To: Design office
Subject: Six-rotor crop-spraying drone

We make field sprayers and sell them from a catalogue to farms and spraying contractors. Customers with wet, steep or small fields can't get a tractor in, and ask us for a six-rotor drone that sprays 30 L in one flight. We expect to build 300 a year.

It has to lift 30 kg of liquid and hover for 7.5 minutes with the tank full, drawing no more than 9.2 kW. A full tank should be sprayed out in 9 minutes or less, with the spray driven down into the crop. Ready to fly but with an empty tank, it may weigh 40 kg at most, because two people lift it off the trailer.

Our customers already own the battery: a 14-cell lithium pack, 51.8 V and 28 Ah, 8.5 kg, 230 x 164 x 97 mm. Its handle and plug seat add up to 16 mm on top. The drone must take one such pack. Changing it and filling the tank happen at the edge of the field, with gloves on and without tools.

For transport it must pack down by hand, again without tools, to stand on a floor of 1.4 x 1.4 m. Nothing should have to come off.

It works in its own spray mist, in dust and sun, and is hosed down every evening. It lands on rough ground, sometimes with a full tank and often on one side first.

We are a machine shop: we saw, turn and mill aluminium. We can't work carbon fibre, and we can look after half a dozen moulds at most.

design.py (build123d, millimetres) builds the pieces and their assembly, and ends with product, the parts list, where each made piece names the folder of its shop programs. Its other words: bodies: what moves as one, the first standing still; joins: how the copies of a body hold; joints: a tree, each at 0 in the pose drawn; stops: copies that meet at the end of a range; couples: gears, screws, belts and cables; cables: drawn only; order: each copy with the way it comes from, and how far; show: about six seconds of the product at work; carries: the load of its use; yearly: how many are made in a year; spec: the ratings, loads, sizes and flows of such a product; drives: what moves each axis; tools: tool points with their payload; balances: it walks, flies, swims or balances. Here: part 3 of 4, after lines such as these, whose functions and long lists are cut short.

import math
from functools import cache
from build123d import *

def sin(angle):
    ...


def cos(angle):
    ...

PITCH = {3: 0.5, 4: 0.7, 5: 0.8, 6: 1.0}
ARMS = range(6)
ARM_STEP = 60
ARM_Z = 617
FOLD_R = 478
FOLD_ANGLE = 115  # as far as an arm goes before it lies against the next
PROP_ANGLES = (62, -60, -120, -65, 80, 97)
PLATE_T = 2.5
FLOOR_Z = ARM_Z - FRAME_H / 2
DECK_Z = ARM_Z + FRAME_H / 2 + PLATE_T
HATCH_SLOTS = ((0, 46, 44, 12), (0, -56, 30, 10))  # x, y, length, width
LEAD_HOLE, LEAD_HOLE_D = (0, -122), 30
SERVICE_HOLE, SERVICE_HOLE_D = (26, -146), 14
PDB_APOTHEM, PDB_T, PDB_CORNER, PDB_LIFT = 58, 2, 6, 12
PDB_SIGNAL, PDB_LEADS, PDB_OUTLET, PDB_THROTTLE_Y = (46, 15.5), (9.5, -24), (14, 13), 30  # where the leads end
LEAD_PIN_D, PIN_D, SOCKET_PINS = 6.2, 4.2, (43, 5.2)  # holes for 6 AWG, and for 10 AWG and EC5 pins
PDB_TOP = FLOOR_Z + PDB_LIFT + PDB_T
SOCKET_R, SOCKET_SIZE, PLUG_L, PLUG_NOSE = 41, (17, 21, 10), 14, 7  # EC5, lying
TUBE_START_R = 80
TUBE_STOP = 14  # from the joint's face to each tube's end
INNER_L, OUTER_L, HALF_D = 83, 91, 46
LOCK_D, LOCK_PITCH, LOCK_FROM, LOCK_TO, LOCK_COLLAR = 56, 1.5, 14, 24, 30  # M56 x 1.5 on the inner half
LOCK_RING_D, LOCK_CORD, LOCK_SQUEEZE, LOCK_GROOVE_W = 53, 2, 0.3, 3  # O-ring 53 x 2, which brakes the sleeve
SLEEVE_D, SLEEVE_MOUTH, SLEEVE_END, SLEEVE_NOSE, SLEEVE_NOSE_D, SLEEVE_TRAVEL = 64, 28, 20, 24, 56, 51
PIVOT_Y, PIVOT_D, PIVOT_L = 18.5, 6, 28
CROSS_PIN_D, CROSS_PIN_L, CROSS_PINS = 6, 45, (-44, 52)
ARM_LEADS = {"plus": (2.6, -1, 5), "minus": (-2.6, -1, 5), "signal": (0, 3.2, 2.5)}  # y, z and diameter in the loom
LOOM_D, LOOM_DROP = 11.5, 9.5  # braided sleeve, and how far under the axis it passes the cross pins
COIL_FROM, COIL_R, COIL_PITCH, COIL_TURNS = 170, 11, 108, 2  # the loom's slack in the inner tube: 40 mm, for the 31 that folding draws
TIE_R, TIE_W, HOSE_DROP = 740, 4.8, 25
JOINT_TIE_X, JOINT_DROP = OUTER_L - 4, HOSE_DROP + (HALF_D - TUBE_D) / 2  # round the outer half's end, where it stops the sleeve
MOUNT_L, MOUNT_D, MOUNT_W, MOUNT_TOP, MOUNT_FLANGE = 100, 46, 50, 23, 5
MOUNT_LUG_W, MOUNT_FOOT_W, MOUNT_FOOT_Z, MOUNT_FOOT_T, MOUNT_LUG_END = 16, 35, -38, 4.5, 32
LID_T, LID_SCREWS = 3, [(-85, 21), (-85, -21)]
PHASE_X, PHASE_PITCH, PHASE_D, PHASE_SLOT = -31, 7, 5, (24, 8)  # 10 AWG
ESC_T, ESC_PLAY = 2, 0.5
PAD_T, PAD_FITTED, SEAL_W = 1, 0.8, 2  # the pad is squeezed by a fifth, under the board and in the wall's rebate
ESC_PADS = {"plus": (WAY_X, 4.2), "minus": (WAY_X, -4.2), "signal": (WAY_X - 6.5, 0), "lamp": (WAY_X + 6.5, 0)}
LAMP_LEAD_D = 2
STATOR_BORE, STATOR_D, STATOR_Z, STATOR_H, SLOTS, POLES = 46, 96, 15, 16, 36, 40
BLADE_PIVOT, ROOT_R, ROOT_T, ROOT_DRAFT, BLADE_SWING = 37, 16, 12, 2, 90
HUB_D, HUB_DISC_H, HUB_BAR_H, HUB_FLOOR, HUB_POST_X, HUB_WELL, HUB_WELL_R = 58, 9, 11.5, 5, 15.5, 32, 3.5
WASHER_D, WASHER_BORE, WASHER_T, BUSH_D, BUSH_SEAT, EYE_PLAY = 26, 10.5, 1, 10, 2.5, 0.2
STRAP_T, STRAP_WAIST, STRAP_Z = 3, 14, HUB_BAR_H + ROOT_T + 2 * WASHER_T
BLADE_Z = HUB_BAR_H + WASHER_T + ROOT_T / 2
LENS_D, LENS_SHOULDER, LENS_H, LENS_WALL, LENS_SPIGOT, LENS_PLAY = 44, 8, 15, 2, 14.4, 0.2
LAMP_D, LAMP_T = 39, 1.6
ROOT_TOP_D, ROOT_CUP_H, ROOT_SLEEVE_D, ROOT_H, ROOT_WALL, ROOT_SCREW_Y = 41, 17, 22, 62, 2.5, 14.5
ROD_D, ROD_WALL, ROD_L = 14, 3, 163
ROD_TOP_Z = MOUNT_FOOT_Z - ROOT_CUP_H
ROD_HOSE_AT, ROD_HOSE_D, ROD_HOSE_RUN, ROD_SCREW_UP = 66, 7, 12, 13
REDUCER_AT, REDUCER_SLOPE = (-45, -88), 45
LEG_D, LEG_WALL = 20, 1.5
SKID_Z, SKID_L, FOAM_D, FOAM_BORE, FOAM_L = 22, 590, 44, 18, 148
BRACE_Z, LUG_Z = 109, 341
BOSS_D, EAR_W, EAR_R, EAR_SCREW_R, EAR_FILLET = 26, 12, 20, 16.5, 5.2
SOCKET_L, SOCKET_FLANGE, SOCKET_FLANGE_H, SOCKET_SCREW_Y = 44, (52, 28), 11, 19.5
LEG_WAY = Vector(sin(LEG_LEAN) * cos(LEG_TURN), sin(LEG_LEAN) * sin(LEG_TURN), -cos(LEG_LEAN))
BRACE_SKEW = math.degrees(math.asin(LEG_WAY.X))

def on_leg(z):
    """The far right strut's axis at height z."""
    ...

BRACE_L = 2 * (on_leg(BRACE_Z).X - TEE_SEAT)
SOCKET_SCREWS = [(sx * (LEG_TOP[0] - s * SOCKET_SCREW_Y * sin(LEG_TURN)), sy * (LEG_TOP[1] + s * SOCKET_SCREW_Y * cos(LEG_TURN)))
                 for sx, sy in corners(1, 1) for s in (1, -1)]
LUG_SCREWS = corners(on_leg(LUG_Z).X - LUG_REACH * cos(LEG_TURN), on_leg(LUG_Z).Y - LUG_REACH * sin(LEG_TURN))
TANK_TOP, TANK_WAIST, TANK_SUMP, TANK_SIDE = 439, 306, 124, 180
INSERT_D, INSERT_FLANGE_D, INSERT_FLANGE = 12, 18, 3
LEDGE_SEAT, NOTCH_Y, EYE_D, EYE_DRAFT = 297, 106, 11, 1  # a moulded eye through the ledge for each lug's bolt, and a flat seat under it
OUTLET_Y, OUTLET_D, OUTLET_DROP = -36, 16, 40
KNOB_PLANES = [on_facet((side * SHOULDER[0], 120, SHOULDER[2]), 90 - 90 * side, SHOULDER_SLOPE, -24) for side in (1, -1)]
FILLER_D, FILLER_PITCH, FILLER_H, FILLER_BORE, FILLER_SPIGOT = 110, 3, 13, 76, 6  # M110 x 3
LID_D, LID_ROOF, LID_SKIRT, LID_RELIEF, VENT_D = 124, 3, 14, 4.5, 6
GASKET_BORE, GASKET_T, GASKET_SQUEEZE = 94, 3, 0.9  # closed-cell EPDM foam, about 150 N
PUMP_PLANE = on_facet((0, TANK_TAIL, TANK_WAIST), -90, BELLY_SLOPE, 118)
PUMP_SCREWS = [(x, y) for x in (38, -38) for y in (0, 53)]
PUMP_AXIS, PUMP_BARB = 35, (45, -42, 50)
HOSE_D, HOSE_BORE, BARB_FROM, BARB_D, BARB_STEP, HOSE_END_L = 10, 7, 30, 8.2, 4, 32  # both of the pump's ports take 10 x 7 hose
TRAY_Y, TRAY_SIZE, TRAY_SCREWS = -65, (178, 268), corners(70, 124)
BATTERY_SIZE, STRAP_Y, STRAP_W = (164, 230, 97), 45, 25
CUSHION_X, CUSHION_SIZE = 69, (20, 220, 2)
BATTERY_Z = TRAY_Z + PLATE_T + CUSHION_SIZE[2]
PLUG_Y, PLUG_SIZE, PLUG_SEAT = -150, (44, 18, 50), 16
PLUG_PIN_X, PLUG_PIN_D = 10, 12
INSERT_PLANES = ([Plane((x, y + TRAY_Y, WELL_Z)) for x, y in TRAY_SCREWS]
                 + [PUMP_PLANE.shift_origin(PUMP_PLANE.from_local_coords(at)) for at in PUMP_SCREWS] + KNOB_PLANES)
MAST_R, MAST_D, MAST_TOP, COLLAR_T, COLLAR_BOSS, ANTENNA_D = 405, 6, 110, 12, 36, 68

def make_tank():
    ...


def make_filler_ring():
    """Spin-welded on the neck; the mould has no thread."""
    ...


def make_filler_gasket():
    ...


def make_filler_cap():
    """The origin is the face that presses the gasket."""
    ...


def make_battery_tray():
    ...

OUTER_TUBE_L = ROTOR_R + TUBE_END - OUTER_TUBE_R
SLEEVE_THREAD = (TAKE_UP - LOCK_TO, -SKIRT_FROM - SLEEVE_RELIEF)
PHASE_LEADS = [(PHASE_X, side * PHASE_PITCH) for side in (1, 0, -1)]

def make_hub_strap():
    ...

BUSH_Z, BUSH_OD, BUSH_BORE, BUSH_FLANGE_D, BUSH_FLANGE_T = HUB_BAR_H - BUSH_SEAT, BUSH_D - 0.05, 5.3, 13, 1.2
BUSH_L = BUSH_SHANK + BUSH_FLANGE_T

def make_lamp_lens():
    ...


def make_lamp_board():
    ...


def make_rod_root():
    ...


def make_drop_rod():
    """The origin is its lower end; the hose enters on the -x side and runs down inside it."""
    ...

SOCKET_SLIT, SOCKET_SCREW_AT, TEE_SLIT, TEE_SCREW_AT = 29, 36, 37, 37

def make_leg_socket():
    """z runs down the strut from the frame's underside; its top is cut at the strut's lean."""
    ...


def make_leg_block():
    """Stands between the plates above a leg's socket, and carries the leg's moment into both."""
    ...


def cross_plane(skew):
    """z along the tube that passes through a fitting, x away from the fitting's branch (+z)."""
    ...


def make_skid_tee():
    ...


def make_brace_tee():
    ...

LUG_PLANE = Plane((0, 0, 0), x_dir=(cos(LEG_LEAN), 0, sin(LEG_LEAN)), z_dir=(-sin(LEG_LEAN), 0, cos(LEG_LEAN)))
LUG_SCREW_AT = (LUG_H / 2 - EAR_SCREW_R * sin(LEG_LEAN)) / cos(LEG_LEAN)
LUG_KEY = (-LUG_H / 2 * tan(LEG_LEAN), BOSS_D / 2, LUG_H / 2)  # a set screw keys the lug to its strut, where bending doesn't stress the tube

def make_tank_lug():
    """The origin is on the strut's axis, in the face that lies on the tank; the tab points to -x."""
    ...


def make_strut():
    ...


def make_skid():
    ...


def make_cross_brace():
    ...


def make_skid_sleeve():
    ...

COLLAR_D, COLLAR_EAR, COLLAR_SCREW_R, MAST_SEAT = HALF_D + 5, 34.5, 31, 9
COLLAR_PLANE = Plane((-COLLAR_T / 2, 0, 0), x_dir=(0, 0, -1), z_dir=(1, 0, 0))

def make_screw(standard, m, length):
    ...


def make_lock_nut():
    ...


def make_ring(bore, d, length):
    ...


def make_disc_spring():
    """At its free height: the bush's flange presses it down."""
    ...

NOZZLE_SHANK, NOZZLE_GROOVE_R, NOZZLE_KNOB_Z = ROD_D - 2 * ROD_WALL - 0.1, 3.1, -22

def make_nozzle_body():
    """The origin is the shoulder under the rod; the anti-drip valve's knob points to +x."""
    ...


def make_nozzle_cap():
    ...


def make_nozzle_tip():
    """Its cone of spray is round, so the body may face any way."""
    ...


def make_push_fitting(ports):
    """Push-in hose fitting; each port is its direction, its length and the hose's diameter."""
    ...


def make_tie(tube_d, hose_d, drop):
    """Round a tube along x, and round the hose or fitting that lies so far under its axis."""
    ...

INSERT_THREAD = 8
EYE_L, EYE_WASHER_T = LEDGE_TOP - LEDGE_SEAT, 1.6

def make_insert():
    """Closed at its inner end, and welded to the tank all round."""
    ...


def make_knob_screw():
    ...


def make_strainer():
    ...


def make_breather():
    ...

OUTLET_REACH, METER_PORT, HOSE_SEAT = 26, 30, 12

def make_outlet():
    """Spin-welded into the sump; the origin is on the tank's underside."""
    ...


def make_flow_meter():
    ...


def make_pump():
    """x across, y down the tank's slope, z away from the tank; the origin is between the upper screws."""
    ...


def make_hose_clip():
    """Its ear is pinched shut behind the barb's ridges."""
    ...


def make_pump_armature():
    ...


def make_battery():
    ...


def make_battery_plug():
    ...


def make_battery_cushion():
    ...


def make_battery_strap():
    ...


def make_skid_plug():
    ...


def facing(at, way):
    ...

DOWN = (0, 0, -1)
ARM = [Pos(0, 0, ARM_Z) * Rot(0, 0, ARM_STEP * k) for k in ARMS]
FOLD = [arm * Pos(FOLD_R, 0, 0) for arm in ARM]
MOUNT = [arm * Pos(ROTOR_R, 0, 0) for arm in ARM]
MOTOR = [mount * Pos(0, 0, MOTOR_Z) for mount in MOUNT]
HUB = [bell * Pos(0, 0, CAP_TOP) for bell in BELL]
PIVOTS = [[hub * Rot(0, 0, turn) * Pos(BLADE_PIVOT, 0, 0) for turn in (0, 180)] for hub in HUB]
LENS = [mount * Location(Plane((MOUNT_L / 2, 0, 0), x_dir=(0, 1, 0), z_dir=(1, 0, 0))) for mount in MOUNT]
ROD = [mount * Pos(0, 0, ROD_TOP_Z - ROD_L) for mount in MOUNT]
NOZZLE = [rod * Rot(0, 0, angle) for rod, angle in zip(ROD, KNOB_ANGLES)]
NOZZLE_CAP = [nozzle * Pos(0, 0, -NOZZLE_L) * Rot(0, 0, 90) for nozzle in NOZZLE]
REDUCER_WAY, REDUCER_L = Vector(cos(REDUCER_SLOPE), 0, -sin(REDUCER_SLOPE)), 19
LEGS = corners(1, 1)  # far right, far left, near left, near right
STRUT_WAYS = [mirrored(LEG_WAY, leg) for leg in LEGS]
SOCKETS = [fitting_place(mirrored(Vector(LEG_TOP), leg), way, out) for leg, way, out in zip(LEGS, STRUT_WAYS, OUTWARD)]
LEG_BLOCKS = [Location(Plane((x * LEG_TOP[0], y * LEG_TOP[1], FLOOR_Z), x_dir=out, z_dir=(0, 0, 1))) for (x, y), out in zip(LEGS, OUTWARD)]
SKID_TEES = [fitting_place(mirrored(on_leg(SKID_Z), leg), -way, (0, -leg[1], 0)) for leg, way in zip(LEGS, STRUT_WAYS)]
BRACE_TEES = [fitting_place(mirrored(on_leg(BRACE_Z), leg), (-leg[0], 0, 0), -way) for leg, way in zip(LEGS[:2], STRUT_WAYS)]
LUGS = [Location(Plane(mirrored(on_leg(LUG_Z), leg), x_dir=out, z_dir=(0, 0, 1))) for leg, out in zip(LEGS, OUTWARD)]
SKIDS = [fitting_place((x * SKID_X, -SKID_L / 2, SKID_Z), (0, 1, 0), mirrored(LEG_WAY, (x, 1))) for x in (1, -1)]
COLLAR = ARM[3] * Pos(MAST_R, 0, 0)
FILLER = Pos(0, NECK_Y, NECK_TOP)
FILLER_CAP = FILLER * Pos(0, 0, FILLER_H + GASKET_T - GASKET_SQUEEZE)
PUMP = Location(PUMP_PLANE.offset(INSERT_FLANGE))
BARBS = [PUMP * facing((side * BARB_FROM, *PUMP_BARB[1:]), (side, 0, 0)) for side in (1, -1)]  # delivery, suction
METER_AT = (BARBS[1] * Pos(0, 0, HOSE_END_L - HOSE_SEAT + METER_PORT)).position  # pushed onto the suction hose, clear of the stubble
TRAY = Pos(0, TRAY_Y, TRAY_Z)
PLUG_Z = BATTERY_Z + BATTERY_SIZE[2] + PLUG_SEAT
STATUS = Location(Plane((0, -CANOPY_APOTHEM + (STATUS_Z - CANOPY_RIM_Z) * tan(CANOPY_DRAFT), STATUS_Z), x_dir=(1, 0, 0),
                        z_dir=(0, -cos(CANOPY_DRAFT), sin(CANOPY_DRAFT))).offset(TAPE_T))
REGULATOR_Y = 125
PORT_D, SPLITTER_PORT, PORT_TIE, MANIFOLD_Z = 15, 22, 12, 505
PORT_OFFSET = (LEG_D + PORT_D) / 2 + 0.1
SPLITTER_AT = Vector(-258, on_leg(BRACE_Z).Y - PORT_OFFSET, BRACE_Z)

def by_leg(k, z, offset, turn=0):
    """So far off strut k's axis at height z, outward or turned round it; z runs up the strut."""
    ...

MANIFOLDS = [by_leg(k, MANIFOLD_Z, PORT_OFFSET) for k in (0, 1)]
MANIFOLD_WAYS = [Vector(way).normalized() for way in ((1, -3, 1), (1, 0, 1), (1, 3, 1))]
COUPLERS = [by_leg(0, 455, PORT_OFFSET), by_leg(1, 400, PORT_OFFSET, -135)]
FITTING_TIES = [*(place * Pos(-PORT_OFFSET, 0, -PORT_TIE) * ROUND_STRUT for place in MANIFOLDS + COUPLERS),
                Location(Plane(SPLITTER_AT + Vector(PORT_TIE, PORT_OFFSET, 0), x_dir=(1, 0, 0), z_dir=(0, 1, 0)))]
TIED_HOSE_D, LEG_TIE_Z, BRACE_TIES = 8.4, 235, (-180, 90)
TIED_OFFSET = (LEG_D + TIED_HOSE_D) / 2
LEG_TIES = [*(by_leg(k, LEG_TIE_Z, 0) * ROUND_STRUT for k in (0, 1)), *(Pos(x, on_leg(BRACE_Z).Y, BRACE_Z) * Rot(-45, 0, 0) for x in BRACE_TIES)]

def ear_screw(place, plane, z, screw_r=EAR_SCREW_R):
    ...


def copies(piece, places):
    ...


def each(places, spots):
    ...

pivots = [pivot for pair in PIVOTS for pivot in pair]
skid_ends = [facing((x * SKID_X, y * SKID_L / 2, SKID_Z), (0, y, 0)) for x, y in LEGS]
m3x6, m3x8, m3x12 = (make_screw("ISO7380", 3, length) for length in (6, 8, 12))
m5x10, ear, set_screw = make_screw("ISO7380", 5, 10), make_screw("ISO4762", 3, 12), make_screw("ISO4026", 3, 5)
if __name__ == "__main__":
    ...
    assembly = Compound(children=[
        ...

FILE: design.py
        *copies(make_ring(WASHER_BORE, WASHER_D, WASHER_T), each(pivots, [Pos(0, 0, HUB_BAR_H), Pos(0, 0, STRAP_Z - WASHER_T)])),  # Friction washer
        *copies(make_hub_strap(), each(HUB, [Pos(0, 0, STRAP_Z)])),  # Hub strap
        *copies(make_disc_spring(), each(pivots, [Pos(0, 0, STRAP_Z + STRAP_T)])),  # Disc spring
        *copies(make_screw("ISO4762", 5, 30), each(pivots, [Pos(0, 0, BUSH_Z + BUSH_L)])),  # Blade bolt
        *copies(make_lamp_board(), each(LENS, [Pos(0, 0, -LENS_SPIGOT - LAMP_T)])),  # Lamp board
        *copies(make_lamp_lens(), LENS),  # Lamp lens

        *copies(make_rod_root(), each(MOUNT, [Pos(0, 0, MOUNT_FOOT_Z)])),  # Rod root
        *copies(make_screw("ISO4762", 3, 22), each(MOUNT, [facing((0, s * ROOT_SCREW_Y, ROD_TOP_Z), DOWN) for s in (1, -1)])),  # Root screw
        *copies(make_drop_rod(), ROD),  # Drop rod
        *copies(m3x6, each(ROD, [facing((0, -NOZZLE_GROOVE_R - 6, ROD_SCREW_UP), (0, -1, 0))])),  # Nozzle screw
        *copies(make_nozzle_body(), NOZZLE),  # Nozzle body
        *copies(make_nozzle_cap(), NOZZLE_CAP),  # Nozzle cap
        *copies(make_nozzle_tip(), NOZZLE_CAP),  # Nozzle tip
        *copies(make_push_fitting([(-REDUCER_WAY, REDUCER_L, 8), (REDUCER_WAY, REDUCER_L, 6)]), each(MOUNT, [Pos(REDUCER_AT[0], 0, REDUCER_AT[1])])),  # Hose reducer

        *copies(make_leg_socket(), SOCKETS),  # Leg socket
        *copies(make_leg_block(), LEG_BLOCKS),  # Leg block
        *copies(make_screw("ISO4762", 5, 60), [Pos(x, y, DECK_Z) for x, y in SOCKET_SCREWS]),  # Socket screw
        *copies(make_strut(), each(SOCKETS, [Pos(0, 0, SOCKET_FLANGE_H)])),  # Strut
        *copies(make_skid_tee(), SKID_TEES),  # Skid tee
        *copies(make_brace_tee(), BRACE_TEES),  # Brace tee
        *copies(make_tank_lug(), LUGS),  # Tank lug
        *copies(ear, [ear_screw(place, Plane.XY, SOCKET_SCREW_AT) for place in SOCKETS]),  # Socket ear screw
        *copies(set_screw, each(LUGS, [facing(LUG_KEY, (0, 1, 0))])),  # Lug key screw
        *copies(ear, [ear_screw(place, Plane.XY, TEE_SCREW_AT) for place in SKID_TEES + BRACE_TEES] + [ear_screw(place, cross_plane(BRACE_SKEW), 0) for place in BRACE_TEES]),  # Tee screw
        *copies(ear, [ear_screw(place, LUG_PLANE, LUG_SCREW_AT) for place in LUGS] + [ear_screw(COLLAR, COLLAR_PLANE, COLLAR_T / 2, COLLAR_SCREW_R)]),  # Ear screw
        *copies(make_skid(), SKIDS),  # Skid
        *copies(make_screw("ISO4762", 4, 35), each(SKID_TEES, [facing((0, BOSS_D / 2, 0), (0, 1, 0))])),  # Skid bolt
        *copies(make_lock_nut(), each(SKID_TEES, [facing((0, -BOSS_D / 2, 0), (0, -1, 0))])),  # Skid nut
        *copies(make_skid_sleeve(), each(skid_ends, [Pos(0, 0, -FOAM_L)])),  # Skid sleeve
        *copies(make_skid_plug(), skid_ends),  # Skid plug
        facing((-BRACE_L / 2, on_leg(BRACE_Z).Y, BRACE_Z), (1, 0, 0)) * make_cross_brace(),  # Cross brace-1

        Pos(0, 0, 0) * make_tank(),  # Tank-1
        *copies(make_insert(), [Location(seat) for seat in INSERT_PLANES]),  # Tank insert
        *copies(make_screw("ISO4762", 6, 55), [facing((x, y, LEDGE_SEAT - EYE_WASHER_T), DOWN) for x, y in LUG_SCREWS]),  # Lug screw
        *copies(make_ring(6.4, 18, EYE_WASHER_T), [facing((x, y, LEDGE_SEAT), DOWN) for x, y in LUG_SCREWS]),  # Lug washer
        *copies(make_ring(6.2, 9, EYE_L), [Pos(x, y, LEDGE_SEAT) for x, y in LUG_SCREWS]),  # Lug spacer
        *copies(make_knob_screw(), [Location(seat.offset(INSERT_FLANGE)) for seat in KNOB_PLANES]),  # Knob screw
        FILLER * make_filler_ring(),  # Filler ring-1
        FILLER * Pos(0, 0, FILLER_H) * make_strainer(),  # Strainer-1
        FILLER_CAP * Pos(0, 0, -GASKET_T) * make_filler_gasket(),  # Filler gasket-1
        FILLER_CAP * make_filler_cap(),  # Filler cap-1
        FILLER_CAP * Pos(0, 0, LID_ROOF) * make_breather(),  # Breather-1
        Pos(0, OUTLET_Y, TANK_SUMP) * make_outlet(),  # Outlet-1
        Pos(METER_AT) * make_flow_meter(),  # Flow meter-1
        PUMP * make_pump(),  # Pump-1
        PUMP * make_pump_armature(),  # Pump armature-1
        *copies(make_screw("ISO7380", 5, 12), [PUMP * Pos(x, y, 4) for x, y in PUMP_SCREWS]),  # Pump screw
        *copies(make_ring(HOSE_BORE, HOSE_D, HOSE_END_L), BARBS),  # Hose end
        *copies(make_hose_clip(), each(BARBS, [Pos(0, 0, 0.8)])),  # Hose clip
        Pos(SPLITTER_AT) * make_push_fitting([(way, SPLITTER_PORT, d) for way, d in (((0, -1, 0), HOSE_D), ((1, 0, 0), 8), ((-1, 0, 0), 8))]),  # Hose tee-1
        *copies(make_push_fitting([((0, 0, side), REDUCER_L, 8) for side in (1, -1)]), COUPLERS),  # Hose coupler
        *copies(make_push_fitting([(way, SPLITTER_PORT, 8) for way in (DOWN, *MANIFOLD_WAYS)]), MANIFOLDS),  # Hose manifold
        *copies(make_tie(LEG_D, PORT_D, PORT_OFFSET), FITTING_TIES),  # Fitting tie
        *copies(make_tie(LEG_D, TIED_HOSE_D, TIED_OFFSET), LEG_TIES),  # Leg tie
        TRAY * make_battery_tray(),  # Battery tray-1
        *copies(m5x10, [TRAY * Pos(x, y, PLATE_T) for x, y in TRAY_SCREWS]),  # Tray screw
        *copies(make_battery_cushion(), [TRAY * Pos(x, 0, PLATE_T) for x in (CUSHION_X, -CUSHION_X)]),  # Cushion
        Pos(0, TRAY_Y, BATTERY_Z) * make_battery(),  # Battery-1
        *copies(make_battery_strap(), [TRAY * Pos(0, y, 0) for y in (STRAP_Y, -STRAP_Y)]),  # Battery strap
        Pos(0, PLUG_Y, PLUG_Z) * make_battery_plug(),  # Battery plug-1
    ])


# The product

BLACK, CARBON, STEEL = "#18181a anodised", "#1c1c1e anodised", "stainless steel"
ALLOY, PLATE = "aluminium 6061-T6", "aluminium 7075-T6"
BLADE_PLASTIC = "PPS-GF40"
MADE = {
    "Bottom plate": (PLATE, CARBON), "Top plate": (PLATE, CARBON), "Access plate": (PLATE, CARBON), "Battery tray": (PLATE, CARBON),
    "Canopy": ("ASA", "#c01e1c plastic"), "Post": (ALLOY, "aluminium"), "Root clamp": (ALLOY, BLACK),
    "Distribution board": ("FR4", "black plastic"), "Controller board": ("FR4", "green plastic"), "Lamp board": ("FR4", "white plastic"),
    "Mast collar": (ALLOY, BLACK), "Mast": (PLATE, CARBON),
    "Inner tube": (PLATE, CARBON), "Outer tube": (PLATE, CARBON),
    "Inner hinge half": (ALLOY, BLACK), "Outer hinge half": (ALLOY, BLACK), "Lock sleeve": (ALLOY, BLACK),
    "Cable grip": ("rubber EPDM", "black rubber"), "Phase grommet": ("rubber EPDM", "black rubber"),
    "Motor mount": (ALLOY, "aluminium"), "Heat plate": (ALLOY, "aluminium"), "Controller housing": (ALLOY, "aluminium"),
    "Thermal pad": ("silicone", "grey rubber"), "Motor base": (ALLOY, "aluminium"), "Bearing spacer": (ALLOY, "aluminium"),
    "Motor shaft": ("stainless steel 420", STEEL), "Bell cap": (ALLOY, "aluminium"),
    "Propeller hub": (ALLOY, BLACK), "Hub strap": (PLATE, BLACK), "Pivot bush": ("stainless steel 303", STEEL),
    "Blade CW": (BLADE_PLASTIC, "#2a2a2c plastic"), "Blade CCW": (BLADE_PLASTIC, "#2a2a2c plastic"),
    "Lamp lens": ("PC", "clear"), "Rod root": ("PA6-GF30", "black plastic"), "Drop rod": (ALLOY, CARBON),
    "Leg socket": (ALLOY, BLACK), "Leg block": (ALLOY, BLACK), "Skid tee": (ALLOY, BLACK), "Brace tee": (ALLOY, BLACK), "Tank lug": (ALLOY, BLACK),
    "Strut": (PLATE, CARBON), "Skid": (PLATE, CARBON), "Cross brace": (ALLOY, CARBON), "Skid sleeve": ("foam", "black rubber"),
    "Tank": ("HDPE", "#e2e2e0 plastic"), "Filler ring": ("HDPE", "#e2e2e0 plastic"), "Filler cap": ("PP", "black plastic"),
    "Filler gasket": ("foam", "black rubber"),
}
SCREWS = {  # all stainless; those in metal are set and sealed in medium thread locker, which is not drawn
    "Post screw": "ISO7380 M3x8", "Cover screw": "ISO7380 M3x8", "Clamp bolt": "ISO4762 M4x60",
    "Retaining screw": "ISO7380 M3x12", "Board screw": "ISO7380 M3x8",
    "Mount screw": "ISO4762 M4x16", "Set screw": "ISO4026 M3x5", "Housing screw": "ISO4762 M3x14", "Heat plate screw": "ISO7380 M3x8",
    "Base screw": "ISO7380 M4x10", "Lug key screw": "ISO4026 M3x5", "Skid bolt": "ISO4762 M4x35",
    "Hub screw": "ISO4762 M4x12", "Blade bolt": "ISO4762 M5x30", "Root screw": "ISO4762 M3x22", "Nozzle screw": "ISO7380 M3x6",
    "Socket screw": "ISO4762 M5x60", "Socket ear screw": "ISO4762 M3x12", "Tee screw": "ISO4762 M3x12", "Ear screw": "ISO4762 M3x12",
    "Lug screw": "ISO4762 M6x55", "Pump screw": "ISO7380 M5x12", "Tray screw": "ISO7380 M5x10",
}
MOTOR_KIT = "frameless outrunner motor 9616, 36N40P, 100 rpm/V, 52 V 2400 W, 6000 W for 3 s"
PUMP_UNIT = "diaphragm pump with motor, 12 V 60 W, 4 L/min at 4 bar, with pressure switch"
NOZZLE_UNIT = "spray nozzle with anti-drip valve, quarter-turn cap and 80-015 hollow-cone tip"
UNITS = {  # what it is sold as, material, finish, grams
    "Stator": (MOTOR_KIT, "copper", "copper", 430), "Magnet ring": (MOTOR_KIT, "steel", "#151517 paint", 250),
    "Circlip": ("circlip DIN 471 12 x 1", "stainless spring steel 301", STEEL, 0.5),
    "Hinge pin": ("coiled spring pin ISO 8748 6 x 28, heavy duty, stainless", "stainless spring steel 301", STEEL, 4),
    "Cross pin": ("dowel pin ISO 2338 6 m6 x 45, A2", "stainless steel 304", STEEL, 10),
    "Disc spring": ("disc spring DIN 2093 C 20 x 10.2 x 0.5", "stainless spring steel 301", STEEL, 0.9),
    "Friction washer": ("PTFE washer 10.5 x 26 x 1", "PTFE", "black plastic", 1),
    "Board post": ("nylon standoff M3 x 12, tapped through", "PA6", "white plastic", 0.3),
    "Motor socket": ("EC5 board socket, 5 mm contacts, 120 A", "PA6", "blue plastic", 9),
    "Motor plug": ("EC5 cable plug, 5 mm contacts, 120 A", "PA6", "blue plastic", 9),
    "Lead grommet": ("rubber grommet for a 30 hole", "rubber EPDM", "black rubber", 2),
    "Service grommet": ("rubber grommet for a 14 hole", "rubber EPDM", "black rubber", 1),
    "Pump regulator": ("pump regulator module, 15 to 60 V in, 12 V 6 A out", "ABS", "black plastic", 72),
    "Flight controller": ("flight controller with inertial unit and barometer, 5 V 5 W", "aluminium", "dark grey paint", 90),
    "Power module": ("power module, 60 V in, 5 V 3 A out", "aluminium", "dark grey paint", 40),
    "Receiver": ("2.4 GHz radio receiver, 5 V 1 W", "ABS", "black plastic", 20),
    "Status lamp": ("LED status lamp module, 5 V 0.5 W", "PC", "black plastic", 12),
    "Lamp tape": ("double-sided foam tape pad 21 x 23 x 1", "foam", "black rubber", 0.1),
    "Sealing washer": ("rubber washer 3 x 8 x 1", "rubber EPDM", "black rubber", 0.1),
    "Antenna": ("GNSS receiver with compass, 5 V 0.5 W", "ASA", "white plastic", 45),
    "Hose tie": ("cable tie 4.8 x 250", "PA6", "black plastic", 1), "Fitting tie": ("cable tie 4.8 x 160", "PA6", "black plastic", 1),
    "Leg tie": ("cable tie 4.8 x 160", "PA6", "black plastic", 1), "Joint tie": ("cable tie 4.8 x 250", "PA6", "black plastic", 1),
    "Hose end": ("end of the polyurethane hose 10 x 7", "TPE", "#d5d6d4 plastic", 1.5),
    "Hose clip": ("stepless ear clamp 8.8 to 10.5", "stainless steel 304", STEEL, 1.5),
    "Hose coupler": ("push-in hose coupler 8", "acetal (POM)", "#15152c plastic", 8),
    "Nozzle body": (NOZZLE_UNIT, "acetal (POM)", "black plastic", 28), "Nozzle cap": (NOZZLE_UNIT, "acetal (POM)", "#2f6b3c plastic", 7),
    "Nozzle tip": (NOZZLE_UNIT, "acetal (POM)", "#8e1f22 plastic", 2),
    "Hose reducer": ("push-in hose reducer 8 to 6", "acetal (POM)", "#15152c plastic", 8),
    "Hose tee": ("push-in reducing hose tee, 10 to twice 8", "acetal (POM)", "#15152c plastic", 12),
    "Hose manifold": ("push-in hose manifold 8, one to three", "acetal (POM)", "#15152c plastic", 16),
    "Skid plug": ("ribbed rubber tube plug for 20 x 1.5", "rubber EPDM", "black rubber", 2),
    "Tank insert": ("spin-weld tank boss with a blind brass M5 thread, for a 12 hole", "HDPE", "#e2e2e0 plastic", 4),
    "Lug washer": ("large washer ISO 7093 6.4 x 18 x 1.6, A2", "stainless steel 304", STEEL, 2.8),
    "Lug spacer": ("spacer sleeve 6.2 x 9 x 44, anodised", "aluminium", "aluminium", 4),
    "Knob screw": ("knurled thumb screw M5 x 8", "stainless steel 304", "black plastic", 6),
    "Strainer": ("filler strainer basket 76", "PP", "white plastic", 25), "Breather": ("tank breather valve for a 6 hole", "silicone", "black rubber", 1),
    "Outlet": ("spin-weld tank outlet with push-in elbow 10", "HDPE", "black plastic", 18),
    "Flow meter": ("turbine flow meter, 5 V, 0.3 to 6 L/min", "acetal (POM)", "#d8d8d4 plastic", 30),
    "Pump": (PUMP_UNIT, "PP", "black plastic", 400), "Pump armature": (PUMP_UNIT, "steel", "steel", 170),
    "Battery": ("lithium polymer battery 14S 51.8 V 28 Ah 25 C with handle, protection, thermistor and slow 300 A fuse", "PVC", "dark grey plastic", 8500),
    "Cushion": ("self-adhesive rubber strip 20 x 2, 220 long", "rubber EPDM", "black rubber", 10),
    "Battery strap": ("hook-and-loop battery strap 25 x 600", "fabric", "black fabric", 12),
    "Battery plug": ("two-pole anti-spark battery plug, 12 mm pins, 300 A, 600 A for 10 s", "PA6", "#222224 plastic", 75),
}


def thread(male, d, pitch, start, end):
    return {"male": male, "d": d, "pitch": pitch, "from": list(start), "to": list(end)}


pieces = {name: {"folder": name.lower().replace(" ", "_"), "material": material, "finish": finish} for name, (material, finish) in MADE.items()}
pieces |= {name: {"bought": f"{size} A2"} for name, size in SCREWS.items()}
pieces |= {name: {"bought": "ISO10511 M4", "finish": STEEL} for name in ("Clamp nut", "Skid nut")}  # A2, with a nylon ring
pieces["Lock ring"] = {"bought": f"ORING {LOCK_RING_D}x{LOCK_CORD}", "material": "rubber EPDM"}
pieces |= {name: {"bought": "BEARING 6001"} for name in ("Bearing outer ring", "Bearing inner ring")}  # 6001-2RS, its seals not drawn
pieces |= {name: {"bought": sold, "material": material, "finish": finish, "grams": grams} for name, (sold, material, finish, grams) in UNITS.items()}
for name in ("Clamp bolt", "Mount screw", "Set screw", "Hub screw", "Blade bolt", "Root screw", "Nozzle screw", "Socket ear screw", "Tee screw", "Ear screw", "Post screw",
             "Lug key screw", "Skid bolt"):
    pieces[name]["finish"] = "blackened steel"  # black-oxided stainless
pieces["Inner hinge half"]["threads"] = [thread(True, LOCK_D, LOCK_PITCH, (-LOCK_FROM, 0, 0), (-LOCK_TO, 0, 0))]
pieces["Lock sleeve"]["threads"] = [thread(False, LOCK_D, LOCK_PITCH, *((x, 0, 0) for x in SLEEVE_THREAD))]

pieces["Filler ring"]["threads"] = [thread(True, FILLER_D, FILLER_PITCH, (0, 0, 0), (0, 0, FILLER_H))]
pieces["Filler cap"]["threads"] = [thread(False, FILLER_D, FILLER_PITCH, (0, 0, -LID_SKIRT), (0, 0, -LID_RELIEF))]
pieces["Board post"]["threads"] = [thread(False, 3, PITCH[3], (0, 0, 0), (0, 0, PDB_LIFT))]
pieces["Tank insert"]["threads"] = [thread(False, 5, PITCH[5], (0, 0, INSERT_FLANGE), (0, 0, -INSERT_THREAD))]
pieces["Knob screw"]["threads"] = [thread(True, 5, PITCH[5], (0, 0, 0), (0, 0, -8))]
for name in ("Circlip", "Disc spring", "Hose tie", "Joint tie", "Fitting tie", "Leg tie", "Battery strap"):
    pieces[name]["flexible"] = True


def named(name, first, last=None):
    return [f"{name}-{n}" for n in range(first, (last or first) + 1)]


def of(name, k, each_has=1):
    """The copies of a piece that belong to arm or leg k."""
    return named(name, k * each_has + 1, (k + 1) * each_has)


def one(name, k):
    return f"{name}-{k + 1}"


def blades(k):
    return of("Blade CCW" if k % 2 else "Blade CW", k // 2, 2)


def point(place, *at):
    return list((place * Pos(*at)).position)


def way(place, *to):
    return list((place * Pos(*to)).position - place.position)


def put(names, come=None, travel=None, **more):
    return {"put": [names] if isinstance(names, str) else names, **({"from": list(come), "travel": travel} if come else {}), **more}


def group(name, steps, come=None, travel=None):
    """Built aside, then put in as one."""
    return [{"group": name, "steps": steps}, put("@" + name, come, travel)]


UP = (0, 0, 1)
ON_ARM = {"Outer hinge half": 1, "Hinge pin": 1, "Cable grip": 1, "Outer tube": 1, "Hose tie": 1, "Joint tie": 1, "Motor mount": 1, "Mount screw": 3, "Set screw": 4,
          "Housing screw": 4, "Heat plate": 1, "Heat plate screw": 2, "Thermal pad": 1, "Controller board": 1,
          "Controller housing": 1, "Phase grommet": 2, "Base screw": 4, "Motor base": 1, "Stator": 1, "Bearing outer ring": 2, "Bearing spacer": 1,
          "Lamp board": 1, "Lamp lens": 1, "Rod root": 1, "Root screw": 2, "Drop rod": 1, "Nozzle screw": 1, "Nozzle body": 1,
          "Nozzle cap": 1, "Nozzle tip": 1, "Hose reducer": 1}
ON_ROTOR = {"Motor shaft": 1, "Bearing inner ring": 2, "Circlip": 1, "Magnet ring": 1, "Bell cap": 1, "Propeller hub": 1, "Hub screw": 4,
            "Pivot bush": 2, "Friction washer": 4, "Hub strap": 1, "Disc spring": 2, "Blade bolt": 2}
HALF_FOLD, UNLOCKED, SLEEVE_ROOM = 95, 360 * SLEEVE_TRAVEL / LOCK_PITCH, JOINT_TIE_X - TIE_W / 2 - SLEEVE_NOSE
bodies = {"frame": ["Bottom plate-1"], "filler cap": ["Filler cap-1", "Breather-1", "Filler gasket-1"], "pump rotor": ["Pump armature-1"]}
joints = [{"name": "filler", "type": "screw", "on": "frame", "moves": "filler cap", "at": point(FILLER, 0, 0, 0), "axis": UP,
           "pitch": FILLER_PITCH, "range": [0, 360 * (FILLER_H + GASKET_T) / FILLER_PITCH], "comes_out": True},
          {"name": "pump", "type": "hinge", "on": "frame", "moves": "pump rotor", "at": point(PUMP, 0, 0, PUMP_AXIS), "axis": way(PUMP, 0, 1, 0)}]
drives = [{"joint": "pump", "by": ["Pump-1", "Pump armature-1"], "rated": 0.15, "peak": 0.4, "speed": 18000}]
stops, couples = [], []
TIED = [*((one(name, k), one("Strut", k)) for name in ("Hose manifold", "Hose coupler") for k in range(2)), ("Hose tee-1", "Cross brace-1")]
joins = [*([name, "Tank-1", "weld"] for name in ("Filler ring-1", "Outlet-1", *named("Tank insert", 1, len(INSERT_PLANES)))),
         ["Mast collar-1", "Inner hinge half-4", "clamp"], ["Mast-1", "Mast collar-1", "glue"], ["Antenna-1", "Mast-1", "glue"],
         ["Lamp tape-1", "Canopy-1", "glue"], ["Status lamp-1", "Lamp tape-1", "glue"], ["Pump regulator-1", "Bottom plate-1", "glue"],
         *([name, "Battery tray-1", "glue"] for name in named("Cushion", 1, 2)),
         *([name, "Access plate-1", "glue"] for name in ("Flight controller-1", "Power module-1", "Receiver-1")),  # on foam tape
         ["Battery plug-1", "Battery-1", "press"],  # held by its sprung contacts
         *([name, "Bottom plate-1", "snap"] for name in ("Lead grommet-1", "Service grommet-1")),
         *([name, "Filler cap-1", "press"] for name in ("Breather-1", "Filler gasket-1")), ["Strainer-1", "Filler ring-1", "rests"],
         ["Flow meter-1", "Hose end-2", "press"],  # in the port's collet and O-ring
         *([end, "Pump-1", "press"] for end in named("Hose end", 1, 2)), *([one("Hose clip", k), one("Hose end", k), "clamp"] for k in range(2)),
         *([tie, name, "tie"] for tie, pair in zip(named("Fitting tie", 1, len(TIED)), TIED) for name in pair),
         *([tie, name, "tie"] for tie, name in zip(named("Leg tie", 1, 4), ("Strut-1", "Strut-2", "Cross brace-1", "Cross brace-1"))),
         *([strap, "Battery-1", "tie"] for strap in named("Battery strap", 1, 2))]  # hook and loop, round the battery and through the tray
for k in range(4):
    strut, skid = one("Strut", k), "Skid-1" if LEGS[k][0] > 0 else "Skid-2"
    joins += [[one(name, k), strut, "clamp"] for name in ("Leg socket", "Skid tee", "Tank lug")]
    joins += [[one("Skid sleeve", k), skid, "press"], [one("Skid plug", k), skid, "press"]]
    joins += [[one("Brace tee", k), tube_name, "clamp"] for tube_name in (strut, "Cross brace-1") if k < 2]


def stowed(k):
    """Arm k ready to fold: its sleeve back, and its blades side by side along the arm."""
    n = k % len(ARMS) + 1
    return {f"lock {n}.turn": UNLOCKED, f"rotor {n}": (90 - PROP_ANGLES[n - 1]) % 360, f"blade {n}a": BLADE_SWING, f"blade {n}b": -BLADE_SWING}


def fold(k):
    return f"fold {k % len(ARMS) + 1}"


for k in ARMS:
    n, arm, rotor = k + 1, f"arm {k + 1}", f"rotor {k + 1}"
    bodies[arm] = [name for piece, count in ON_ARM.items() for name in of(piece, k, count)] + of("Cross pin", k, 2)[1:]
    bodies[f"sleeve {n}"] = of("Lock sleeve", k)
    bodies[rotor] = [name for piece, count in ON_ROTOR.items() for name in of(piece, k, count)]
    # Open, an arm is held by its sleeve, and the sleeve by its O-ring. Folded, it stays by the friction of its spring pin, about 3 N m.
    joints += [{"name": fold(k), "type": "hinge", "on": "frame", "moves": arm, "at": point(FOLD[k], 0, PIVOT_Y, 0), "axis": UP, "range": [0, FOLD_ANGLE],
                "holds_by": [one("Hinge pin", k), one("Inner hinge half", k)],
                "after": {**stowed(k), **stowed(k + 1), **stowed(k + 2), fold(k + 2): HALF_FOLD, fold(k + 1): FOLD_ANGLE}},
               {"name": f"lock {n}", "type": "turn-slide", "on": arm, "moves": f"sleeve {n}", "at": point(FOLD[k], 0, 0, 0), "axis": way(ARM[k], 1, 0, 0),
                "range": {"turn": [0, 360 * SLEEVE_ROOM / LOCK_PITCH], "slide": [0, SLEEVE_ROOM]}, "holds_by": [one("Lock ring", k), one("Lock sleeve", k)]},
               {"name": rotor, "type": "hinge", "on": arm, "moves": rotor, "at": point(MOTOR[k], 0, 0, 0), "axis": UP}]
    stops += [{"joint": fold(k), "at": at, "between": [one("Outer hinge half", k), one("Inner hinge half", k)]} for at in (0, FOLD_ANGLE)]
    stops += [{"joint": f"lock {n}.slide", "at": at, "between": [one("Lock sleeve", k), name]}
              for at, name in ((0, one("Outer hinge half", k)), (SLEEVE_ROOM, one("Joint tie", k)))]
    # The sleeve rides on the outer half and screws onto the inner one. After six turns it is off its thread, and is slid on by hand
    couples.append({"follows": f"lock {n}.slide", "drive": f"lock {n}.turn", "ratio": LOCK_PITCH / 360, "between": [one("Lock sleeve", k), one("Inner hinge half", k)]})
    drives.append({"joint": rotor, "by": [one("Stator", k), one("Magnet ring", k)], "rated": 6.5, "peak": 12, "speed": 26400})  # 4.8 N m at 2,900 rpm in hover
    for side, name, pivot, washer in zip("ab", blades(k), PIVOTS[k], of("Friction washer", k, 4)[1::2]):
        bodies[f"blade {n}{side}"] = [name]
        joints.append({"name": f"blade {n}{side}", "type": "hinge", "on": rotor, "moves": f"blade {n}{side}", "at": point(pivot, 0, 0, BLADE_Z),
                       "axis": UP, "range": [-BLADE_SWING, BLADE_SWING], "holds_by": [washer, name]})
        stops += [{"joint": f"blade {n}{side}", "at": at, "between": [name, one("Propeller hub", k)]} for at in (-BLADE_SWING, BLADE_SWING)]
    joins += [[one(a, k), one(b, k), how] for a, b, how in (
        ("Inner hinge half", "Inner tube", "glue"), ("Outer hinge half", "Outer tube", "glue"), ("Hinge pin", "Outer hinge half", "press"),
        ("Motor mount", "Outer tube", "clamp"), ("Stator", "Motor base", "glue"), ("Magnet ring", "Bell cap", "glue"),
        ("Motor shaft", "Bell cap", "press"), ("Circlip", "Motor shaft", "snap"), ("Drop rod", "Rod root", "glue"),
        ("Lamp board", "Lamp lens", "glue"), ("Root clamp", "Inner tube", "clamp"), ("Cable grip", "Heat plate", "press"))]
    joins += [[grommet, one(name, k), "press"] for grommet, name in zip(of("Phase grommet", k, 2), ("Controller housing", "Motor base"))]
    joins.append([one("Motor plug", k), one("Motor socket", k), "press"])  # held by its sprung contacts
    joins += [[pin, one(half, k), "glue"] for pin, half in zip(of("Cross pin", k, 2), ("Inner hinge half", "Outer hinge half"))]
    joins += [[ring, one("Motor base", k), "press"] for ring in of("Bearing outer ring", k, 2)]
    joins += [[ring, one("Motor shaft", k), "press"] for ring in of("Bearing inner ring", k, 2)]  # a push fit, so that the bell pulls off
    joins += [[one("Hose tie", k), one("Outer tube", k), "tie"], [one("Joint tie", k), one("Outer hinge half", k), "tie"]]
    joins.append([one("Motor socket", k), "Distribution board-1", "solder"])


def arm_steps(k):
    out, left, pins = Vector(way(ARM[k], 1, 0, 0)), Vector(way(ARM[k], 0, 1, 0)), of("Cross pin", k, 2)
    steps = [put(one("Outer hinge half", k)), put(one("Outer tube", k), out, OUTER_L), put(pins[1], left, 50),
             put(one("Inner hinge half", k), -out, 20), put(one("Hinge pin", k), UP, 45), put(one("Lock ring", k), -out, INNER_L),
             put(one("Inner tube", k), -out, INNER_L), put(pins[0], left, 50), put(one("Lock sleeve", k), out, 600)]
    if k == 3:
        steps += [put("Mast collar-1", -out, 340), put("Ear screw-5", left, 15)]
    return steps + [put(one("Root clamp", k), -out, 90), put(one("Retaining screw", k), -left, 15)]


def plug_path(out):
    """From the socket out through the arm: under each cross pin, and along the middle through the hinge."""
    height, start, length = SOCKET_SIZE[2], SOCKET_R + SOCKET_SIZE[0] - PLUG_NOSE, PLUG_NOSE + PLUG_L
    low, free = -(CROSS_PIN_D + height) / 2 - 0.5, PLUG_NOSE + 2
    before, behind = FOLD_R - TUBE_STOP - length - 2, FOLD_R + TUBE_STOP + 2
    moves = (out * free, (0, 0, low - (PDB_TOP + height / 2 - ARM_Z)), out * (before - start - free), (0, 0, -low),
             out * (behind - before), (0, 0, low), out * OUTER_TUBE_L)
    return [list(move) for move in moves]


def drive_steps(k):
    """The drive is built and closed on the bench, with its loom. The loom's plugs are drawn through the arm and plugged in at the hatch; the drive follows."""
    out, left = Vector(way(ARM[k], 1, 0, 0)), Vector(way(ARM[k], 0, 1, 0))
    lower, upper = ([a, b] for a, b in zip(of("Bearing outer ring", k, 2), of("Bearing inner ring", k, 2)))
    sets, grommets = of("Set screw", k, 4), of("Phase grommet", k, 2)
    bell = [put(one("Bell cap", k)), put(one("Motor shaft", k), UP, 50), put(one("Magnet ring", k), DOWN, 40)]
    lid = [put(one("Heat plate", k)), put(one("Cable grip", k), UP, 5), put(one("Thermal pad", k), UP, 5)]
    lamp = [put(one("Lamp lens", k)), put(one("Lamp board", k), -out, 5)]
    drive = [put(one("Motor base", k)), put(upper, DOWN, 35), put(one("Bearing spacer", k), DOWN, 25), put(lower, DOWN, 15),
             put(grommets[1], UP, 30), put(one("Stator", k), UP, 25), *group(f"bell {k + 1}", bell, UP, 40), put(one("Circlip", k), DOWN, 5),
             put(one("Controller housing", k), DOWN, 20), put(of("Base screw", k, 4), DOWN, 30), put(grommets[0], DOWN, 25),
             put(one("Controller board", k), DOWN, 20), *group(f"lid {k + 1}", lid, DOWN, 10), put(of("Heat plate screw", k, 2), DOWN, 10),
             put(one("Motor mount", k), DOWN, 10), put(of("Housing screw", k, 4), DOWN, 75),
             *group(f"lamp {k + 1}", lamp, out, 20), put(sets[2], left, 6), put(sets[3], -left, 6)]
    rod = [put(one("Rod root", k), DOWN, 10), put(of("Root screw", k, 2), DOWN, 50), put(one("Drop rod", k), DOWN, 50),
           put([one(name, k) for name in ("Nozzle body", "Nozzle cap", "Nozzle tip")], DOWN, 35), put(one("Nozzle screw", k), -left, 6)]
    return [put(one("Motor plug", k), path=plug_path(out)), *group(f"drive {k + 1}", drive, out, 130),
            put(sets[0], left, 6), put(sets[1], -left, 6), put(of("Mount screw", k, 3), left, 30),
            *rod, put(one("Hose reducer", k), DOWN, 20), put([one("Joint tie", k), one("Hose tie", k)], in_place="tied")]


def propeller_steps(k):
    washers = of("Friction washer", k, 4)
    steps = [put(one("Propeller hub", k)), put(washers[0::2], UP, 18), put(blades(k), UP, 18), put(washers[1::2], UP, 18), put(one("Hub strap", k), UP, 5),
             put(of("Disc spring", k, 2), UP, 5), put(of("Pivot bush", k, 2), UP, 25), put(of("Blade bolt", k, 2), UP, 33)]
    return [*group(f"propeller {k + 1}", steps, UP, 10), put(of("Hub screw", k, 4), UP, 40)]


def ear_step(name, place):
    return put(name, way(place, 0, 1, 0), 15)


def tank_steps():
    inserts, outward = named("Tank insert", 1, len(INSERT_PLANES)), PUMP_PLANE.z_dir
    steps = [put("Tank-1"), put(inserts[:4], UP, 15), put(inserts[4:8], outward, 15)]
    for k, seat in enumerate(KNOB_PLANES):
        steps += [put(inserts[8 + k], seat.z_dir, 15), put(one("Knob screw", k), seat.z_dir, 10)]
    return steps + [put("Filler ring-1", UP, 10), put("Strainer-1", UP, 75), put("Outlet-1", DOWN, 8),
                    *group("cap", [put("Filler cap-1"), put("Breather-1", UP, 8), put("Filler gasket-1", DOWN, 16)], UP, 20),
                    put(["Pump-1", "Pump armature-1"], outward, 10), put(named("Pump screw", 1, 4), outward, 15),
                    *(put(one(name, k), way(place, 0, 0, 1), HOSE_END_L + 2) for k, place in enumerate(BARBS) for name in ("Hose end", "Hose clip")),
                    put("Flow meter-1", (1, 0, 0), 15),
                    put("Battery tray-1", UP, 130), put(named("Tray screw", 1, 4), UP, 130), put(named("Cushion", 1, 2), UP, 130)]


def leg_steps(k):
    """A leg is built on the bench: its strut bottoms in the socket, and a set screw places the lug."""
    down = STRUT_WAYS[k]
    steps = [put(one("Leg socket", k)), put(one("Strut", k), down, 40), put(one("Tank lug", k), down, 360),
             ear_step(one("Lug key screw", k), LUGS[k]), ear_step(one("Ear screw", k), LUGS[k]), ear_step(one("Socket ear screw", k), SOCKETS[k])]
    return steps + [put(one("Brace tee", k), down, 110)] * (k < len(BRACE_TEES))


def gear_steps():
    """The far legs go together on their brace, whose length places its tees; then all four are bolted on through both plates and their blocks."""
    braced = [*group("leg 1", leg_steps(0)), put("Cross brace-1", (-1, 0, 0), 30), *group("leg 2", leg_steps(1), (-1, 0, 0), 30)]
    steps = [*group("far legs", braced, DOWN, 10), *(step for k in (2, 3) for step in group(f"leg {k + 1}", leg_steps(k), DOWN, 10)),
             put(named("Socket screw", 1, 8), UP, 66),
             *(put(one("Skid tee", k), STRUT_WAYS[k], 30) for k in range(4)), *(put(name, (0, -1, 0), SKID_L) for name in named("Skid", 1, 2))]
    for k, (place, (_, y)) in enumerate(zip(SKID_TEES, LEGS)):
        steps += [put(one("Skid bolt", k), way(place, 0, 1, 0), 38), put(one("Skid nut", k), way(place, 0, -1, 0), 12),
                  put(one("Skid sleeve", k), (0, y, 0), FOAM_L + 5), put(one("Skid plug", k), (0, y, 0), 15)]
    return steps + [ear_step(one("Tee screw", k), place) for k, place in enumerate(SKID_TEES + 2 * BRACE_TEES)]


def sprayer_steps():
    """The tank slides in from the tail, and is lifted to its lugs."""
    steps = [{"group": "tank", "steps": tank_steps()}, put("@tank", path=[[0, 0, -5], [0, -600, 0]])]
    for k in range(4):
        steps += group(f"tank bolt {k + 1}", [put(one("Lug screw", k)), put(one("Lug washer", k), UP, 56), put(one("Lug spacer", k), UP, 56)], DOWN, 56)
    return steps + [put("Hose tee-1", (0, -1, 0), 20),
                    *(put(one(name, k), way(place, 1, 0, 0), 5) for name, places in (("Hose manifold", MANIFOLDS), ("Hose coupler", COUPLERS)) for k, place in enumerate(places)),
                    put(named("Fitting tie", 1, len(TIED)) + named("Leg tie", 1, len(LEG_TIES)), in_place="tied")]


# Hoses and the frame's own leads go in with their pieces, and the battery straps under the tray before it is screwed down
order = [put("Bottom plate-1"),
         put(["Lead grommet-1", "Service grommet-1"], UP, 6), put(named("Board post", 1, 4), UP, 5), put(named("Board screw", 1, 4), DOWN, 8),
         *group("distribution", [put("Distribution board-1"), put(named("Motor socket", 1, 6), UP, 5)], UP, 10), put(named("Board screw", 5, 8), UP, 8),
         put(named("Post", 1, 6), UP, 5), put(named("Post screw", 1, 6), DOWN, 10), put("Pump regulator-1", UP, 5),
         *(step for k in ARMS for step in group(f"folding arm {k + 1}", arm_steps(k), UP, 50)),
         put(named("Leg block", 1, 4), UP, 50),
         *group("deck", [put("Top plate-1"), put(named("Post", 7, 12), UP, 5), put(named("Post screw", 7, 12), DOWN, 10)], UP, 10),
         *(put(of("Clamp bolt", k, 4), DOWN, 66) for k in ARMS), put(named("Clamp nut", 1, 24), UP, 8), *gear_steps(),
         *sprayer_steps(), *(step for k in ARMS for step in drive_steps(k)),
         put("Access plate-1", UP, 10), put(named("Cover screw", 1, 6), UP, 10), put(["Flight controller-1", "Power module-1", "Receiver-1"], UP, 5),
         put("Mast-1", UP, 12), put("Antenna-1", UP, 12), put("Canopy-1", UP, 95), put(named("Sealing washer", 1, 6), UP, 5),
         put(named("Cover screw", 7, 12), UP, 10), put("Lamp tape-1", (0, -1, 0), 10), put("Status lamp-1", (0, -1, 0), 10),
         *(step for k in ARMS for step in propeller_steps(k)),
         put("Battery-1", path=[[0, 0, 130], [0, -400, 0]]), put(named("Battery strap", 1, 2), in_place="tied"), put("Battery plug-1", path=[[0, 0, 30], [0, -300, 0]])]

# Rails
#   51.8 V, 201 A in hover with a full tank, 280 A with all six motors at their rating, 485 A at 1.8 g; the flight controller allows 500 A for 5 s:
#     battery (700 A) with its slow 300 A fuse, anti-spark plug (300 A, 600 A for 10 s; the isolator), two 6 AWG silicone leads, distribution board.
#   51.8 V, 33 A in hover, 46 A rated and 116 A for 3 s, six times: EC5 socket and plug (120 A), two 10 AWG leads in a braided loom, controller board.
#   Three phases, 50 A in hover, 68 A rated and 126 A at the peak (0.0955 N m/A): 300 A transistors, three 10 AWG leads to the stator.
#     The controller reads its shunts and its thermistor, holds the current to 126 A, and after 3 s or when hot to 68 A.
#   12 V, 0.2 A in each controller: its own converter feeds the gate drivers and, by the lamp lead, the lamp board.
#   12 V, 6 A: pump regulator, fed from the board through its fuse; pump lead down the right leg.
#   5 V, 3 A: power module, fed from the board through its fuse; flight controller, receiver, antenna, status lamp and flow meter.
# Signals: the flight controller's throttle lead goes to the board, and from there one pair through each arm to the controller's
#   optocoupler, with a return of its own; it also has the regulator's control lead and the leads of receiver, antenna, status lamp and flow meter.
# The thin leads plug into sockets on the distribution board; their plugs, and the boards' lacquer against spray, are not drawn
# No brakes and no encoders. There is no stop button: the radio disarms the motors, the flight controller does so by itself after each landing, and the plug cuts the supply.
RED, DARK, HOSE = "red rubber", "black rubber", "#d5d6d4 plastic"
# The hoses are listed with the cables, and the reducers hang in them
cables = []


def cable(d, finish, *stations):
    """Each station is a body, the place that its sizes are measured from, a point and the way that the cable runs there."""
    cables.append({"d": d, "finish": finish, "through": [[body, point(place, *at), list(Vector(way(place, *to)).normalized())] for body, place, at, to in stations]})


def fixed(d, finish, *stations):
    cable(d, finish, *(("frame", Pos(), at, to) for at, to in stations))


def loom(k, y=0.0, z=0.0):
    """The stations of arm k's loom, or of a lead so far off its middle. It lies in a springy coil in the inner tube, which draws it back as the arm opens."""
    arm, rise = f"arm {k + 1}", COIL_PITCH / (2 * math.pi)
    coil = [("frame", ARM[k], (COIL_FROM + COIL_PITCH * a / 360, y + COIL_R * sin(a), z - COIL_R * cos(a)), (rise, COIL_R * cos(a), COIL_R * sin(a)))
            for a in range(0, 360 * COIL_TURNS + 1, 90)]
    hinge = [(body, FOLD[k], (x, y, z - drop), OUT) for body, x, drop in
             (("frame", CROSS_PINS[0], LOOM_DROP), ("frame", -4, 3), (arm, 4, 3), (arm, CROSS_PINS[1], LOOM_DROP))]
    return [("frame", ARM[k], (TUBE_START_R + 25, y, z - 3), OUT), *coil, *hinge, (arm, MOUNT[k], (-MOUNT_L / 2, y, z - LOOM_DROP), OUT)]


OUT, ESC_Z = (1, 0, 0), MOUNT_TOP + LID_T + PAD_FITTED
for k in ARMS:
    arm, plug_r, plug_z = f"arm {k + 1}", SOCKET_R + SOCKET_SIZE[0] + PLUG_L, PDB_TOP + SOCKET_SIZE[2] / 2 - ARM_Z
    cable(LOOM_D, "black fabric", *loom(k))
    for pad, finish, start in (("plus", RED, ((plug_r, SOCKET_PINS[1], plug_z), OUT)), ("minus", DARK, ((plug_r, -SOCKET_PINS[1], plug_z), OUT)),
                               ("signal", "grey rubber", ((*PDB_SIGNAL, PDB_TOP - ARM_Z), (0.3, -0.1, 1)))):
        (x, side), (y, z, d) = ESC_PADS[pad], ARM_LEADS[pad]
        cable(d, finish, ("frame", ARM[k], *start), *loom(k, y, z), (arm, MOUNT[k], (x - 22, side, z - 6), OUT),
              (arm, MOUNT[k], (x, side, 15), UP), (arm, MOUNT[k], (x, side, ESC_Z), UP))
    for at in PHASE_LEADS:
        cable(PHASE_D, DARK, (arm, MOUNT[k], (*at, ESC_Z + ESC_T), UP), (arm, MOTOR[k], (*at, STATOR_Z - 3), UP))
    cable(LAMP_LEAD_D, DARK, (arm, MOUNT[k], (*ESC_PADS["lamp"], ESC_Z), DOWN), (arm, MOUNT[k], (*ESC_PADS["lamp"], 12), DOWN),
          (arm, LENS[k], (0, 0, -LENS_SPIGOT - LAMP_T), UP))

    side = 1 if cos(ARM_STEP * k) > 0 else -1
    manifold, row = MANIFOLDS[side < 0], round(sin(ARM_STEP * k) / sin(60))
    port = MANIFOLD_WAYS[1 + row * side]
    reducer = Vector(REDUCER_AT[0], 0, REDUCER_AT[1])
    lead = {0: (300, 0, -45), 1: (350, -12 * side, -42), -1: (330, 12 * side, -45)}[row]
    cable(8, HOSE, ("frame", manifold, port * SPLITTER_PORT, port), ("frame", ARM[k], lead, OUT),
          ("frame", FOLD[k], (-50, 0, -42), OUT), (arm, FOLD[k], (50, 0, -42), OUT), (arm, FOLD[k], (JOINT_TIE_X, 0, -JOINT_DROP), OUT),
          (arm, ARM[k], (TIE_R, 0, -HOSE_DROP), OUT), (arm, ARM[k], (850, 0, -27), (1, 0, -0.15)),
          (arm, MOUNT[k], reducer - REDUCER_WAY * REDUCER_L, REDUCER_WAY))
    cable(6, HOSE, (arm, MOUNT[k], reducer + REDUCER_WAY * REDUCER_L, REDUCER_WAY), (arm, ROD[k], (-6.5, 0, ROD_L - ROD_HOSE_AT + 2), (1, 0, -1.3)),
          (arm, ROD[k], (0, 0, ROD_L - ROD_HOSE_AT - 22), DOWN), (arm, ROD[k], (0, 0, 30), DOWN))

for side, finish in ((-1, RED), (1, DARK)):
    fixed(8, finish, ((side * PLUG_PIN_X, PLUG_Y, PLUG_Z + PLUG_SIZE[2]), UP), ((side * 8, -136, 540), (0, 0.25, 1)), ((side * 8, LEAD_HOLE[1], FLOOR_Z), UP),
          ((side * 9, -86, FLOOR_Z + 37), (0, 1, 0)), ((side * PDB_LEADS[0], -54, FLOOR_Z + 38), (0, 1, 0)), ((side * PDB_LEADS[0], PDB_LEADS[1], PDB_TOP), (0, 0.3, -1)))

# Under the canopy
SLOT_FAR, SLOT_NEAR = HATCH_SLOTS[0][1], HATCH_SLOTS[1][1]
fixed(4, "grey rubber", ((0, 31, DECK_Z + 14), (0, 1, 0)), ((0, SLOT_FAR, DECK_Z), DOWN), ((0, PDB_THROTTLE_Y, PDB_TOP), DOWN))
fixed(3, RED, ((-PDB_OUTLET[0], PDB_OUTLET[1], PDB_TOP), UP), ((-16, 30, DECK_Z - 15), (0, 1, 0.4)), ((-16, SLOT_FAR, DECK_Z), UP), ((-32, 48, DECK_Z + 12), (-1, 0, 0)),
      ((-47, 26, DECK_Z + 7), (0, -1, 0)))
fixed(2.5, RED, ((-32, 0, DECK_Z + 7), OUT), ((-23, 0, DECK_Z + 7), OUT))
fixed(2.5, DARK, ((32, 0, DECK_Z + 7), (-1, 0, 0)), ((23, 0, DECK_Z + 7), (-1, 0, 0)))
fixed(3, RED, ((*PDB_OUTLET, PDB_TOP), UP), ((12, 34, FLOOR_Z + 32), (0, 1, 0)), ((10, 80, FLOOR_Z + 22), (0, 1, -0.2)), ((10, REGULATOR_Y - 17, FLOOR_Z + 14), (0, 1, 0)))
fixed(2, "grey rubber", ((9, 31, DECK_Z + 12), (0, 1, 0)), ((9, SLOT_FAR, DECK_Z), DOWN), ((-8, 66, FLOOR_Z + 30), (0, 1, -0.2)), ((-8, REGULATOR_Y - 17, FLOOR_Z + 14), (0, 1, 0)))
fixed(2, DARK, (point(STATUS, -19, 0, 4), (-1, 0, 0)), ((-48, -171, 641), (-1, 0.2, 0.3)), ((-72, -157, DECK_Z + 5), (-0.3, 1, 0.1)),
      ((-66, -142, DECK_Z + 6), (0.5, 0.9, 0)), ((-48, -112, DECK_Z + 8), (0.5, 0.8, 0)), ((-18, -70, DECK_Z + 10), (0, 1, 0)), ((-18, -39, DECK_Z + 10), (0, 1, 0)))
fixed(2.5, DARK, (point(COLLAR, -12, 14, MAST_TOP - 2), DOWN), (point(COLLAR, -14, 6, 60), DOWN), (point(COLLAR, -45, 0, 22), OUT),
      ((-220, 0, ARM_Z + 22), OUT), ((-168, 0, DECK_Z + 5), OUT), ((-120, -8, DECK_Z + 8), OUT), ((-50, -20, DECK_Z + 19), OUT), ((-23, -20, DECK_Z + 17), OUT))

# Pump and flow meter leads, down the near right leg
fixed(3.5, DARK, ((18, REGULATOR_Y - 17, FLOOR_Z + 10), (0, -1, 0)), ((15, 66, FLOOR_Z + 5), (0, -1, 0)), ((16, -60, FLOOR_Z + 5), (0, -1, 0)),
      ((13, -100, FLOOR_Z + 12), (0, -1, 0.3)), ((SERVICE_HOLE[0] + 2, SERVICE_HOLE[1], FLOOR_Z), DOWN), ((110, -105, 560), (1, 0.3, -0.8)),
      ((180, -112, 450), LEG_WAY), ((222, -142, 330), (0.1, 0, -1)), ((205, -150, 225), (-0.6, 0, -1)), ((110, -160, 165), (-1, 0, 0)),
      (point(PUMP, -29, 30, PUMP_AXIS), (-1, 0, 0)))
fixed(2.5, DARK, ((4, -39, DECK_Z + 12), (0, -1, 0)), ((0, SLOT_NEAR, DECK_Z), DOWN), ((0, SLOT_NEAR, FLOOR_Z + 31), DOWN), ((8, -72, FLOOR_Z + 19), (0.4, -1, 0)),
      ((14, -102, FLOOR_Z + 18), (0.3, -1, 0)),
      ((SERVICE_HOLE[0] - 3, -128, FLOOR_Z + 18), (0, -1, -0.3)), ((SERVICE_HOLE[0] - 2.5, SERVICE_HOLE[1], FLOOR_Z), DOWN), ((108, -112, 555), (1, 0.3, -0.8)),
      ((176, -119, 450), LEG_WAY), ((214, -150, 335), (0, 0, -1)), ((205, -180, 275), (-0.3, -0.6, -0.8)), ((150, -225, 250), (-1, -0.4, 0.2)),
      (METER_AT + Vector(0, 0, 24), (-0.5, 0, -1)))

# Liquid: sump, flow meter, pump, tee, a coupler and a manifold on each side, and from there the hoses under the arms
fixed(HOSE_D, HOSE, ((OUTLET_REACH, OUTLET_Y, TANK_SUMP - OUTLET_DROP), OUT), ((215, -125, 130), (0, -1, 0.8)),
      (METER_AT + Vector(METER_PORT, 0, 0), (-1, 0, 0)))
fixed(HOSE_D, HOSE, (point(BARBS[0], 0, 0, HOSE_END_L), (-1, 0, 0)), ((-150, -205, 200), (-1, 0.7, -0.2)), ((-245, -40, 135), (-0.2, 1, -0.3)),
      (SPLITTER_AT - Vector(0, SPLITTER_PORT, 0), (0, 1, 0)))
tied_hose = [(point(tie, 0, 0, -TIED_OFFSET), way(tie, 1, 0, 0)) for tie in LEG_TIES]
risers = ([(SPLITTER_AT + Vector(SPLITTER_PORT, 0, 0), OUT), *tied_hose[2:], ((250, SPLITTER_AT.Y, BRACE_Z - 14), OUT), ((335, 85, 150), (0, 0, 1)),
           tied_hose[0], (point(by_leg(0, LUG_Z, 28), 0, 0, 0), -STRUT_WAYS[0])],
          [(SPLITTER_AT - Vector(SPLITTER_PORT, 0, 0), (-1, 0, 0)), ((-330, 88, 150), (0, 0, 1)),
           tied_hose[1], (point(by_leg(1, LUG_Z, 19, -90), 0, 0, 0), -STRUT_WAYS[1])])
